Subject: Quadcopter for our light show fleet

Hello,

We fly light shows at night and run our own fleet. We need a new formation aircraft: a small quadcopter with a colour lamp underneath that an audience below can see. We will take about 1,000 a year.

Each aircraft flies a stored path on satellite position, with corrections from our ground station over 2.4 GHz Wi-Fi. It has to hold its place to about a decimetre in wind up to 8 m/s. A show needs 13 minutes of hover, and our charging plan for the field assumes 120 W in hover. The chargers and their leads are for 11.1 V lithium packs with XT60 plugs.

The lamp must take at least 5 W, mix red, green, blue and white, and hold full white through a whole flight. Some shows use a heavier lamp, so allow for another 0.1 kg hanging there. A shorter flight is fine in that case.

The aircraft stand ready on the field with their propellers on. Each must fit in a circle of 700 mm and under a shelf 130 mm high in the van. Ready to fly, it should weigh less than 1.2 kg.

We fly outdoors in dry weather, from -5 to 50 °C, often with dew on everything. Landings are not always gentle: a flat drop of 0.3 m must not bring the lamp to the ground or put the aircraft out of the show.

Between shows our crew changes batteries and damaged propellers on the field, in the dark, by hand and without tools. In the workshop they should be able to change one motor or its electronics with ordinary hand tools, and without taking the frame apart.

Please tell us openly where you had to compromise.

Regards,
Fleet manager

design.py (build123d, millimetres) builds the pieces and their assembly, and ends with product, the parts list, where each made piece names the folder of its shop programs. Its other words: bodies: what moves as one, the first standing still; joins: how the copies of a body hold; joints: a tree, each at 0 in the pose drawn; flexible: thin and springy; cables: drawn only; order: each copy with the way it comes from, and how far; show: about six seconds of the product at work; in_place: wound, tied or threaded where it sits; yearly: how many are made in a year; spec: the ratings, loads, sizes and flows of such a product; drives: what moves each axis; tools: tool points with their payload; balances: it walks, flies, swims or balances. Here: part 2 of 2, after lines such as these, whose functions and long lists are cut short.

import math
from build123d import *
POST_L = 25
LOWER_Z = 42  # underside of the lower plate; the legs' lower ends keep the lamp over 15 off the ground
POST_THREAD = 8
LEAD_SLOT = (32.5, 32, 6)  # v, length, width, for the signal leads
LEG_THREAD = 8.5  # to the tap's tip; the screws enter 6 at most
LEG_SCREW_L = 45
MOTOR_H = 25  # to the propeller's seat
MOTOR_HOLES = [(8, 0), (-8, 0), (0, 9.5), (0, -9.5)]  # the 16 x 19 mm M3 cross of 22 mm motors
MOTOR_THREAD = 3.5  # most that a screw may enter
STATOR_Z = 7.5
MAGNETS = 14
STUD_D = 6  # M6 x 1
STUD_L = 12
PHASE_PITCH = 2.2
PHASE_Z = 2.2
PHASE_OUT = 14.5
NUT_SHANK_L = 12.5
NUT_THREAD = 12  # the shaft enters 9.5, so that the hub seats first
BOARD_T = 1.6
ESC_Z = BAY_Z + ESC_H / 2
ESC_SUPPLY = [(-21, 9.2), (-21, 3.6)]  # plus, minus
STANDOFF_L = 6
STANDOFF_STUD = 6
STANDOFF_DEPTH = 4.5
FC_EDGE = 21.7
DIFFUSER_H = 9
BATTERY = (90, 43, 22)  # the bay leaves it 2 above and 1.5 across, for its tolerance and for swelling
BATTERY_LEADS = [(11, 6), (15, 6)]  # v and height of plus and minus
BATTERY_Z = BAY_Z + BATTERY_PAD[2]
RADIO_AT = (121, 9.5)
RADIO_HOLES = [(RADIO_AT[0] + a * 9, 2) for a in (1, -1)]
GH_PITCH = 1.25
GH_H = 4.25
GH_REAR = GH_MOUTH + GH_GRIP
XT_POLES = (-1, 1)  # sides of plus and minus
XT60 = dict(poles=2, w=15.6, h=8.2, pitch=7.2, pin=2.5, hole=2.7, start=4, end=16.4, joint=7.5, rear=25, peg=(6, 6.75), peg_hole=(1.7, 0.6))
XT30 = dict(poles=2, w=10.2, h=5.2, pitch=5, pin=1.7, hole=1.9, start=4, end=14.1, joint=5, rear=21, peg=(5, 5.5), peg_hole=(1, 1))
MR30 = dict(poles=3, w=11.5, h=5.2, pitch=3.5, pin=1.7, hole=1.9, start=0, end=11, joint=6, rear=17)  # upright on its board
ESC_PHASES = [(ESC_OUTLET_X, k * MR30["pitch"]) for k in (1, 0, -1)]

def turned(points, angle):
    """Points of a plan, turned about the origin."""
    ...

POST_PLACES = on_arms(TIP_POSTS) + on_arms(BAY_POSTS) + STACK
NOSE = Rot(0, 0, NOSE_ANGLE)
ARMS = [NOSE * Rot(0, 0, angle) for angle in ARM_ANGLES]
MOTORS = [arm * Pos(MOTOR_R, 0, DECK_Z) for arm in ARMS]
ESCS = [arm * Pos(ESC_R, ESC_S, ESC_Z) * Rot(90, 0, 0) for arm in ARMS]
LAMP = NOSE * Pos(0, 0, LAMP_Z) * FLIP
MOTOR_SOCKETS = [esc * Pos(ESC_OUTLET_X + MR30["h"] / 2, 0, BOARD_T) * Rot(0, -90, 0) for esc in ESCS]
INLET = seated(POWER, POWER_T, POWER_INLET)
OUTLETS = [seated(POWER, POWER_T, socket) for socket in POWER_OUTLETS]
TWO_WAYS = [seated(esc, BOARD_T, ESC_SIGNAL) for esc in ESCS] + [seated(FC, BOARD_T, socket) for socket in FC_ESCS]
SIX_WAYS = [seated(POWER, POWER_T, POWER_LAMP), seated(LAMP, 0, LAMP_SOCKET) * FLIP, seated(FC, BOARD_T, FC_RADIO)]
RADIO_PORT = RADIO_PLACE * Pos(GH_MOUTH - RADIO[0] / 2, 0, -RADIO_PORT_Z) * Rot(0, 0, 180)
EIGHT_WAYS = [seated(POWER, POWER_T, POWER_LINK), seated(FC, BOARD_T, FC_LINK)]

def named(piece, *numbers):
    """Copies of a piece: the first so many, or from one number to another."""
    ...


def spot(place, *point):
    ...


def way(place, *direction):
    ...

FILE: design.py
def lead(d, finish, start, heading, points, end, arriving):
    """A lead from one terminal to another, through the points between."""
    line = [start, *points, end]
    legs = [Vector(*b) - Vector(*a) for a, b in zip(line, line[1:])]
    between = [list((a.normalized() * b.length + b.normalized() * a.length).normalized()) for a, b in zip(legs, legs[1:])]
    return {"d": d, "finish": finish, "through": [["frame", p, t] for p, t in zip(line, [heading, *between, arriving])]}


def gh_rear(place, across=0):
    return spot(place, GH_REAR, across, GH_H / 2 - 0.4)


def xt_rear(kind, place, pole):
    return spot(place, kind["rear"], pole * kind["pitch"] / 2, kind["h"] / 2)


def arm_leads(k):
    """Heights of the points between are taken from the lower plate's underside."""
    arm, esc, side = ARMS[k] * Pos(0, 0, LOWER_Z), ESCS[k], 1 - 2 * (k % 2)
    leads = []
    for (x, y), finish, across in zip(ESC_PHASES, ("black", "yellow", "red"), (1, 0, -1)):  # motor phases, 20 AWG, with a loop of slack for the plug
        z, s = ESC_Z - LOWER_Z + y, across * PHASE_PITCH
        points = [(128, -13, z - 1), (135.5, -20, z - 2), (145, -15, z - 1.5), (148, -5.5 + 0.5 * s, z + 2), (152.5, -0.6 + s, 23.5 + 0.3 * y), (158.5, s, 29.6)]
        leads.append(lead(1.8, f"{finish} silicone", spot(esc, x, y, BOARD_T + MR30["rear"]), way(esc, 0, 0, 1), [spot(arm, *p) for p in points],
                          spot(MOTORS[k], -PHASE_OUT, s, PHASE_Z), way(arm, 1, 0, 0)))
    for (x, y), pole in zip(ESC_SUPPLY, XT_POLES):  # supply pair, 18 AWG
        z, out = ESC_Z - LOWER_Z + y, 1.8 * pole * side
        points = [(50 + out, side * (28 - out), -9.5), (60 + out, side * (27 - out), -2), (64 + out, side * 17, z - 12), (72, 4 * side, z - 4.5), (78.5, 2 + side, z - 2)]
        leads.append(lead(2.2, "black silicone", xt_rear(XT30, OUTLETS[k], pole), way(OUTLETS[k], 1, 0, 0), [spot(arm, *p) for p in points],
                          spot(esc, x, y, BOARD_T), way(esc, 0, 0, -1)))
    fc = TWO_WAYS[4 + k]
    points = [spot(arm, 68, 6 + 3 * side, 10), spot(arm, 52, 2 + 15 * side, 15), spot(fc, 17, 0, -15), spot(fc, LEAD_SLOT[0] - FC_EDGE, 0, -4)]
    leads.append(lead(1.4, "black silicone", gh_rear(TWO_WAYS[k]), way(TWO_WAYS[k], 1, 0, 0), points, gh_rear(fc), way(fc, -1, 0, 0)))  # a twisted pair, signal and ground
    return leads


def centre_leads():
    """Heights of the points between are taken from the lower plate's underside."""
    centre, arm = NOSE * Pos(0, 0, LOWER_Z), ARMS[3] * Pos(0, 0, LOWER_Z)
    leads = []
    for (v, z), finish, pole in zip(BATTERY_LEADS, ("red", "black"), XT_POLES):  # battery, 14 AWG
        loop = [(78 + u, 17.1 + w) for angle in (100, 53, 6, -41, -88) for u, w in turned([(15.5 + 2 * pole, 0)], angle)]
        points = [(55, v + 3 + 0.5 * pole, 6), (64, v + 12 + pole, -1), *[(*p, height) for p, height in zip(loop, (-6, -8.5, -10, -11.5, -12))]]
        leads.append(lead(3.2, f"{finish} silicone", spot(NOSE, BATTERY[0] / 2, v, BATTERY_Z + z), way(NOSE, 1, 0.1, 0), [spot(centre, *p) for p in points], xt_rear(XT60, INLET, pole), way(INLET, -1, 0, 0)))
    power, fc = EIGHT_WAYS  # flat lead: 5 V, two grounds, battery voltage, four lamp lines
    points = [(-42, 20, -8), (-38, 33, -5), (-22, 37, -3.5), (-7, 34, -2.5), (-1, 32.5, 4), (0, 32.5, 16), (0, 32.5, 28.8)]
    leads.append(lead(1.4, "black silicone", gh_rear(power), way(power, 1, 0, 0), [spot(centre, *p) for p in points], gh_rear(fc), way(fc, -1, 0, 0)))
    power, lamp, fc = SIX_WAYS  # flat lead: two cores of 7.4 V and four colour returns
    leads.append(lead(1.4, "white silicone", gh_rear(power), way(power, 1, 0, 0), [spot(centre, -40, -7.5, -11.8)], gh_rear(lamp), way(lamp, -1, 0, 0)))
    for k, (finish, pin) in enumerate((("red", 1), ("white", 2), ("white", 3), ("white", 6))):  # radio: 5 V, two serial lines, ground
        a, b = (k - 1.5) * GH_PITCH, (pin - 3.5) * GH_PITCH
        points = [spot(arm, 90, 2, 1.3 * a - 12), spot(arm, 68, -22, a - 12), spot(arm, 48, -33, 1.4 * a - 10), spot(centre, a + 1, -41, -7), spot(centre, a, -32.5, 2), spot(centre, b, -32.5, 16), spot(centre, b, -32.5, 28.8)]
        leads.append(lead(1.1, f"{finish} silicone", gh_rear(RADIO_PORT, b), way(RADIO_PORT, 1, 0, 0), points, gh_rear(fc, b), way(fc, -1, 0, 0)))
    return leads


def thread(d, pitch, start, end, male=False, x=0, y=0, hand="right"):
    return {"male": male, "d": d, "pitch": pitch, "from": [x, y, start], "to": [x, y, end], **({"left": True} if hand == "left" else {})}


def motor_pieces(name, turning, hand):
    """The two kinds of motor differ in the hand of the shaft's thread, so that the drive tightens the propeller."""
    parts = {
        "base": ("aluminium 7075", "#a9a6b2 anodised", 6, [thread(3, 0.5, 0, MOTOR_THREAD, x=x, y=y) for x, y in MOTOR_HOLES]),
        "stator": ("electrical steel", "dark grey steel", 12.5, []),
        "windings": ("copper", "copper", 8.5, []),
        "bearing outer ring": ("bearing steel", "steel", 0.7, []),
        "bearing inner ring": ("bearing steel", "steel", 0.3, []),
        "shaft": ("stainless steel 420", "steel", 4.3, [thread(STUD_D, 1, MOTOR_H, MOTOR_H + STUD_L, male=True, hand=hand)]),
        "shim": ("stainless steel", "steel", 0.05, []),
        "clip": ("stainless spring steel", "steel", 0.1, []),
        "bell": ("aluminium 7075", "#c4c2cc anodised", 3.8, []),
        "flux ring": ("nickel-plated steel", "#c4c2cc anodised", 9, []),
        "magnet": ("neodymium", "nickel", 0.5, []),
    }
    bought = f"brushless outrunner motor 2212 {turning}, 920 KV, 11.1 V 15 A, sensorless, shaft M6 {hand}-hand"
    return {f"{name} {part}": {"bought": bought, "material": material, "finish": finish, "grams": grams, **({"threads": threads} if threads else {})}
            for part, (material, finish, grams, threads) in parts.items()}


def propeller_pieces(name, turning, hand, nut_finish):
    bought = f"self-tightening propeller 9443 {turning}, 240 x 109, balanced, with its dome nut M6 {hand}-hand moulded in"
    return {name: {"bought": bought, "material": "PA6-GF30", "finish": "#f7f3ea plastic", "grams": 11},
            f"{hand.capitalize()}-hand dome nut": {"bought": bought, "material": "aluminium", "finish": nut_finish, "grams": 2,
                                                   "threads": [thread(STUD_D, 1, -NUT_SHANK_L, NUT_THREAD - NUT_SHANK_L, hand=hand)]}}


def connector(name, finish, grams):
    return {"bought": name, "material": "PA66 and brass", "finish": finish, "grams": grams}


def put(copies, source, travel):
    return {"put": copies, "from": source, "travel": travel}


SIDES = ("right", "far", "left", "near")
PROPELLERS = [f"{hand} propeller-{n}" for n in (1, 2) for hand in ("Anticlockwise", "Clockwise")]
NUTS = [f"{hand}-hand dome nut-{n}" for n in (1, 2) for hand in ("Right", "Left")]
FROM_ABOVE, FROM_BELOW = [0, 0, 1], [0, 0, -1]


def of_motor(k, part, count=1):
    """The copies of a part in the motor of arm k."""
    return named(f"{('Motor', 'Left-hand motor')[k % 2]} {part}", count * (k // 2) + 1, count * (k // 2 + 1))


def motor_fixed(k):
    return [copy for part in ("base", "stator", "windings") for copy in of_motor(k, part)] + of_motor(k, "bearing outer ring", 2)


def motor_turning(k):
    return [copy for part in ("bell", "shaft", "shim", "clip", "flux ring") for copy in of_motor(k, part)] + of_motor(k, "bearing inner ring", 2) + of_motor(k, "magnet", MAGNETS)


def plugged(name, place, travel=12):
    return put([name], way(place, 1, 0, 0), travel)


SOCKETS_ON = {
    "Power board-1": ["Battery socket-1", *named("Power socket", 4), "Six-way socket-1", "Eight-way socket-1"],
    "Lamp board-1": ["Six-way socket-2"],
    "Flight controller board-1": ["Patch antenna-1", *named("Two-way socket", 5, 8), "Six-way socket-3", "Eight-way socket-2"],
    **{f"Speed controller board-{n}": [f"Two-way socket-{n}", f"Motor socket-{n}"] for n in range(1, 5)},
}
WINDING_UP, AT_HOVER = 720, 2880

product = {
    "name": "Light show formation quadcopter",
    "yearly": 1000,
    "pieces": {
        # Aluminium plates are as stiff as the carbon-fibre sheet of such frames, which isn't cut here: the first mode lies at 109 Hz, hover at 82
        "Lower plate": {"folder": "lower_plate", "material": "aluminium 6061-T6", "finish": "black anodised"},
        "Upper plate": {"folder": "upper_plate", "material": "aluminium 6061-T6", "finish": "black anodised"},
        "Leg": {"folder": "leg", "material": "aluminium 6061-T6", "finish": "black anodised"},
        "Leg post": {"folder": "leg_post", "material": "aluminium 6061-T6", "finish": "black anodised", "threads": [thread(3, 0.5, 0, LEG_THREAD), thread(3, 0.5, POST_L, POST_L - LEG_THREAD)]},
        "Hood": {"folder": "hood", "material": "ASA", "finish": "black plastic"},
        "Lamp diffuser": {"folder": "diffuser", "material": "PC", "finish": "opal white plastic"},
        "Heat spreader": {"folder": "heat_spreader", "material": "aluminium 5052-H32", "finish": "clear anodised aluminium"},
        "Lamp heat sink": {"folder": "lamp_heat_sink", "material": "aluminium 5052-H32", "finish": "black anodised"},
        "Battery pad": {"folder": "battery_pad", "material": "foam", "finish": "black foam"},
        "Speed controller board": {"folder": "speed_controller_board", "material": "FR4", "finish": "black"},
        "Flight controller board": {"folder": "flight_controller_board", "material": "FR4", "finish": "black"},
        "Power board": {"folder": "power_board", "material": "FR4", "finish": "black"},
        "Lamp board": {"folder": "lamp_board", "material": "FR4", "finish": "white"},
        **motor_pieces("Motor", "CCW", "right"),  # right and left arm
        **motor_pieces("Left-hand motor", "CW", "left"),  # far and near arm
        **propeller_pieces("Anticlockwise propeller", "CCW", "right", "aluminium"),
        **propeller_pieces("Clockwise propeller", "CW", "left", "black anodised"),
        "Post": {"bought": "aluminium round spacer M3 x 25, tapped at both ends, outside 5", "material": "aluminium", "finish": "black anodised", "grams": 1.05,
                 "threads": [thread(3, 0.5, 0, POST_THREAD), thread(3, 0.5, POST_L, POST_L - POST_THREAD)]},
        "Strut": {"bought": "aluminium round spacer M2 x 25, tapped at both ends, outside 3.5", "material": "aluminium", "finish": "black anodised", "grams": 0.5,
                  "threads": [thread(2, 0.4, 0, POST_THREAD), thread(2, 0.4, POST_L, POST_L - POST_THREAD)]},
        "Standoff, thread lock": {"bought": "male-female hexagon standoff M3 x 6 + 6, 5.5 across flats, nickel-plated brass", "material": "brass", "finish": "nickel", "grams": 1.41,
                                  "threads": [thread(3, 0.5, -0.75, -STANDOFF_STUD, male=True), thread(3, 0.5, STANDOFF_L, STANDOFF_L - STANDOFF_DEPTH)]},
        "Frame screw, thread lock": {"bought": "ISO7380 M3x6", "finish": "blackened steel"},
        "Motor screw, thread lock": {"bought": "ISO7380 M3x5", "finish": "blackened steel"},
        "Cover screw, nylon patch": {"bought": "ISO7380 M3x6", "finish": "blackened steel"},
        "Lamp screw, nylon patch": {"bought": "ISO7380 M3x8", "finish": "blackened steel"},
        "Tip screw, thread lock": {"bought": "ISO4762 M3x6", "finish": "blackened steel"},
        "Leg screw, thread lock": {"bought": f"ISO4762 M3x{LEG_SCREW_L}", "finish": "blackened steel"},
        "Strut screw, thread lock": {"bought": "ISO7045 M2x6", "finish": "blackened steel"},
        "Radio screw, nylon patch": {"bought": "ISO7045 M2x6", "finish": "blackened steel"},
        "Foot": {"bought": "rubber ferrule for 6 mm rod, sole 12", "material": "rubber EPDM", "finish": "black rubber", "grams": 0.9},
        **{f"{opening} guard": {"bought": f"rubber U-channel edge guard for 2 mm plate, cut to {length} mm", "material": "rubber EPDM", "finish": "black rubber", "grams": 0.003 * length}
           for opening, length in (("Slot", 71), ("Window", 41))},
        "Damping grommet": {"bought": "damping grommet for an 8 mm hole, 1.6 mm board, 6.6 mm high", "material": "silicone", "finish": "black rubber", "grams": 0.4},
        "Thermal pad": {"bought": "self-adhesive thermal pad 24 x 24 x 0.5, insulating", "material": "acrylic foam", "finish": "light grey rubber", "grams": 0.6},
        "Lamp thermal tape": {"bought": "double-sided thermal tape 0.2 on glass cloth, insulating, 1 W/mK, trimmed to the heat sink", "material": "glass cloth and acrylic", "finish": "white plastic", "grams": 1},
        "Barometer foam": {"bought": "self-adhesive open-cell foam strip 6 x 8, cut to 8 mm", "material": "foam", "finish": "black foam", "grams": 0.02},
        "Cable tie": {"bought": "cable tie 3.6 x 200, UV-stabilised nylon, 180 N", "material": "pa66", "finish": "black nylon", "grams": 0.96, "flexible": True},
        "Battery": {"bought": "lithium polymer battery pack 3S, 11.1 V 2.8 Ah 25C, 90 x 43 x 22, with protection board, thermistor and pull tab", "material": "pouch cells", "finish": "#b3aab4 plastic", "grams": 208},
        "Post sleeve": {"bought": "heat-shrink sleeve 6.4, wall 0.25, 25 long", "material": "polyolefin", "finish": "black plastic", "grams": 0.1},
        "Battery strap": {"bought": "hook-and-loop strap 10 x 125 with an eye at one end", "material": "fabric", "finish": "black fabric", "grams": 1, "flexible": True},
        "Radio": {"bought": "Wi-Fi data radio 2.4 GHz in a plastic case with its aerial, 5 V 1 W, serial port JST GH", "material": "ABS", "finish": "black plastic", "grams": 12,
                  "threads": [thread(2, 0.4, 0, -5, x=r - RADIO_AT[0], y=s - RADIO_AT[1]) for r, s in RADIO_HOLES]},
        "Patch antenna": {"bought": "ceramic GNSS patch antenna 25 x 25 x 4", "material": "ceramic", "finish": "beige ceramic", "grams": 9.5},
        "Battery socket": connector("XT60PW-M board socket, 60 A", "black plastic", 4.5),
        "Battery plug": connector("XT60-F plug, 60 A", "black plastic", 3.5),
        "Power socket": connector("XT30PW-F board socket, 30 A", "black plastic", 1.3),
        "Power plug": connector("XT30U-M plug, 30 A", "black plastic", 1),
        "Motor socket": connector("MR30PB-FB board socket, three poles, keyed, 15 A, 30 A peak", "black plastic", 1.3),
        "Motor plug": connector("MR30-M plug, three poles, keyed, 15 A, 30 A peak", "black plastic", 1.2),
        **{f"{word}-way {half}": connector(f"JST GH {half}, {n} ways, 1 A", "white plastic", 0.04 * n + 0.05) for word, n in (("Two", 2), ("Six", 6), ("Eight", 8)) for half in ("socket", "plug")},
    },
    "bodies": {"frame": ["Lower plate-1"], **{f"{side} rotor": motor_turning(k) + [PROPELLERS[k], NUTS[k]] for k, side in enumerate(SIDES)}},
    "joins": [
        *[[f"Foot-{n}", f"Leg-{n}", "press"] for n in range(1, 5)],
        *[[f"Thermal pad-{n}", f"{other}-{n}", "glue"] for n in range(1, 5) for other in ("Speed controller board", "Heat spreader")],
        *[[f"Cable tie-{n}", other, "tie"] for n in range(1, 5) for other in ("Upper plate-1", f"Heat spreader-{n}")],
        *[["Lamp thermal tape-1", other, "glue"] for other in ("Lamp board-1", "Lamp heat sink-1")],
        ["Barometer foam-1", "Hood-1", "glue"],
        *[[strap, plate, "tie"] for strap in named("Battery strap", 2) for plate in ("Lower plate-1", "Upper plate-1")],  # closed by hook and loop
        *[[socket, board, "solder"] for board, sockets in SOCKETS_ON.items() for socket in sockets],
        *[[f"{kind} plug-{n}", f"{kind} socket-{n}", "press"] for kind, count in (("Battery", 1), ("Power", 4), ("Motor", 4)) for n in range(1, count + 1)],  # plugged in by hand and held by their sprung contacts
        *[[f"{kind} plug-{n}", f"{kind} socket-{n}", "snap"] for kind, count in (("Two-way", 8), ("Six-way", 3), ("Eight-way", 2)) for n in range(1, count + 1)],
        ["Six-way plug-4", "Radio-1", "snap"],
        ["Battery pad-1", "Lower plate-1", "glue"],
    ],
    "joints": [{"name": f"{side} rotor", "type": "hinge", "on": "frame", "moves": f"{side} rotor", "at": spot(MOTORS[k], 0, 0, STATOR_Z), "axis": [0, 0, 1]} for k, side in enumerate(SIDES)],
    # 920 rpm/V gives 0.0104 N m/A: 0.1 N m at 10 A and 0.15 N m at 15 A; 8,000 rpm under load on three cells
    "drives": [{"joint": f"{side} rotor", "by": of_motor(k, "stator") + of_motor(k, "bell"), "rated": 0.1, "peak": 0.15, "speed": 48000} for k, side in enumerate(SIDES)],
    "tools": [{"on": "Lamp diffuser-1", "at": spot(LAMP, 0, 0, BOARD_T + DIFFUSER_H), "payload_kg": 0.1}],  # a heavier lamp, which hangs on the four standoffs
    "balances": True,
    # Rails:
    #   11.1 V, 60 A peak, 11 A at hover: battery, 14 AWG leads, XT60 plug (the isolator), power board.
    #   11.1 V, 15 A peak to each speed controller: XT30 plug, 18 AWG pair.
    #   7.4 V, 0.8 A to the lamp: fused converter and four low-side switches on the power board, six-way lead, fuse and eight 100 mA current sinks on the lamp board.
    #   5 V, 0.5 A: fused converter on the power board, eight-way lead to the flight controller, six-way lead on to the radio.
    #   3.3 V, 0.2 A: regulator on the flight controller for processor, memory, sensors and GNSS receiver; each speed controller has its own.
    # Each motor: three 20 AWG phase leads and a keyed MR30 plug from the 20 A speed controller in its arm, which reads the rotor's angle from the open phase;
    #   its command comes from the flight controller by a two-way lead. The motors have no brake or encoder.
    #   When the command falls, the bridge freewheels and the rotor coasts: it is never braked, which would unscrew the self-tightening propeller.
    # Sensors: gyroscope with accelerometer, compass, barometer and RTK receiver with patch antenna, all on the flight controller.
    # Stop, in firmware: the ground station cuts the motors by radio, and each speed controller stops when its signal is lost or its rotor stalls.
    #   Pull-downs hold all bridges off while a speed controller is in reset. The motors' branches have no fuses, since one that blew would drop the aircraft.
    "cables": [cable for k in range(4) for cable in arm_leads(k)] + centre_leads(),
    "order": [
        {"put": ["Lower plate-1"]},
        put(["Battery pad-1"] + named("Slot guard", 2), FROM_ABOVE, 10),
        put(named("Post", len(POST_PLACES)) + named("Strut", 8), FROM_ABOVE, 10),
        put(named("Frame screw, thread lock", 16) + named("Strut screw, thread lock", 8) + named("Standoff, thread lock", 5, 8), FROM_BELOW, 15),
        put(named("Post sleeve", 4), FROM_ABOVE, 30),
        put(["Radio-1"], FROM_BELOW, 15),
        put(named("Radio screw, nylon patch", 2), FROM_ABOVE, 35),
        put(named("Leg post", 4), FROM_ABOVE, 10),
        put(named("Leg", 4), FROM_BELOW, 10),
        put(named("Leg screw, thread lock", 4), FROM_BELOW, 50),
        put(named("Foot", 4), FROM_BELOW, 15),
        {"group": "deck", "steps": [{"put": ["Upper plate-1"]}, put(named("Slot guard", 3, 4) + named("Window guard", 4), FROM_ABOVE, 25)]},
        put(["@deck"], FROM_ABOVE, 30),
        put(named("Frame screw, thread lock", 17, 24) + named("Tip screw, thread lock", 12) + named("Strut screw, thread lock", 9, 16) + named("Standoff, thread lock", 4), FROM_ABOVE, 15),
        {"put": ["Battery strap-2"], "in_place": "threaded"},  # the nose strap's eye goes on now too, and it hangs open
        *[step for n in range(1, 5) for step in (
            {"group": f"speed controller {n}", "steps": [
                {"put": [f"Speed controller board-{n}"]},
                put(SOCKETS_ON[f"Speed controller board-{n}"], way(ESCS[n - 1], 0, 0, 1), 10),
                put([f"Thermal pad-{n}"], way(ESCS[n - 1], 0, 0, -1), 10),
                put([f"Heat spreader-{n}"], way(ESCS[n - 1], 0, 0, -1), 10),
                plugged(f"Two-way plug-{n}", TWO_WAYS[n - 1])]},
            put([f"@speed controller {n}"], way(ARMS[n - 1], 0, 1, 0), 20))],
        {"put": named("Cable tie", 4), "in_place": "tied"},
        *[put(motor_fixed(k) + motor_turning(k), FROM_ABOVE, 20) for k in range(4)],  # each with its plug on its leads, which goes down through the window first
        put(named("Motor screw, thread lock", 16), FROM_BELOW, 50),
        *[plugged(f"Motor plug-{n}", MOTOR_SOCKETS[n - 1], 25) for n in range(1, 5)],
        {"group": "power board", "steps": [{"put": ["Power board-1"]}, put(SOCKETS_ON["Power board-1"], FROM_BELOW, 12)]},
        put(["@power board"], FROM_BELOW, 30),
        put(named("Standoff, thread lock", 9, 12), FROM_BELOW, 30),
        *[plugged(f"Power plug-{n}", OUTLETS[n - 1]) for n in range(1, 5)],
        plugged("Eight-way plug-1", EIGHT_WAYS[0]),
        plugged("Six-way plug-1", SIX_WAYS[0]),
        {"group": "lamp board", "steps": [{"put": ["Lamp board-1"]}, put(SOCKETS_ON["Lamp board-1"], FROM_ABOVE, 10),
                                          put(["Lamp thermal tape-1"], FROM_ABOVE, 10), put(["Lamp heat sink-1"], FROM_ABOVE, 10), plugged("Six-way plug-2", SIX_WAYS[1])]},
        put(["@lamp board"], FROM_BELOW, 25),
        put(["Lamp diffuser-1"], FROM_BELOW, 20),
        put(named("Lamp screw, nylon patch", 4), FROM_BELOW, 25),
        plugged("Six-way plug-4", RADIO_PORT),
        {"group": "flight controller", "steps": [
            {"put": ["Flight controller board-1"]},
            put(SOCKETS_ON["Flight controller board-1"], FROM_ABOVE, 10),
            put(named("Damping grommet", 4), FROM_ABOVE, 12)]},
        put(["@flight controller"], FROM_ABOVE, 40),
        *[plugged(f"Two-way plug-{n}", TWO_WAYS[n - 1]) for n in range(5, 9)],
        plugged("Six-way plug-3", SIX_WAYS[2]),
        plugged("Eight-way plug-2", EIGHT_WAYS[1]),
        {"group": "hood", "steps": [{"put": ["Hood-1"]}, put(["Barometer foam-1"], FROM_BELOW, 15)]},
        put(["@hood"], FROM_ABOVE, 40),
        put(named("Cover screw, nylon patch", 4), FROM_ABOVE, 40),
        *[put([prop, nut], FROM_ABOVE, 25) for prop, nut in zip(PROPELLERS, NUTS)],  # spun down the shaft's thread by hand
        put(["Battery-1"], way(NOSE, 1, 0, 0), 110),
        {"put": ["Battery strap-1"], "in_place": "tied"},
        plugged("Battery plug-1", INLET, 15),
    ],
    "show": [
        {"move": {f"{side} rotor": WINDING_UP * (-1) ** k for k, side in enumerate(SIDES)}, "seconds": 1.5},
        {"light": True, "seconds": 0.5},
        {"move": {f"{side} rotor": (WINDING_UP + AT_HOVER) * (-1) ** k for k, side in enumerate(SIDES)}, "seconds": 4, "steady": True},
    ],
    "spec": {"grams": 960, "volts": 11.1, "watts": 120, "run_hours": 0.22, "use": "outdoor", "celsius": [-5, 50],
             "loads": [{"on": of_motor(k, "base")[0], "newtons": 8, "way": [0, 0, 1]} for k in range(4)]},  # full thrust
}
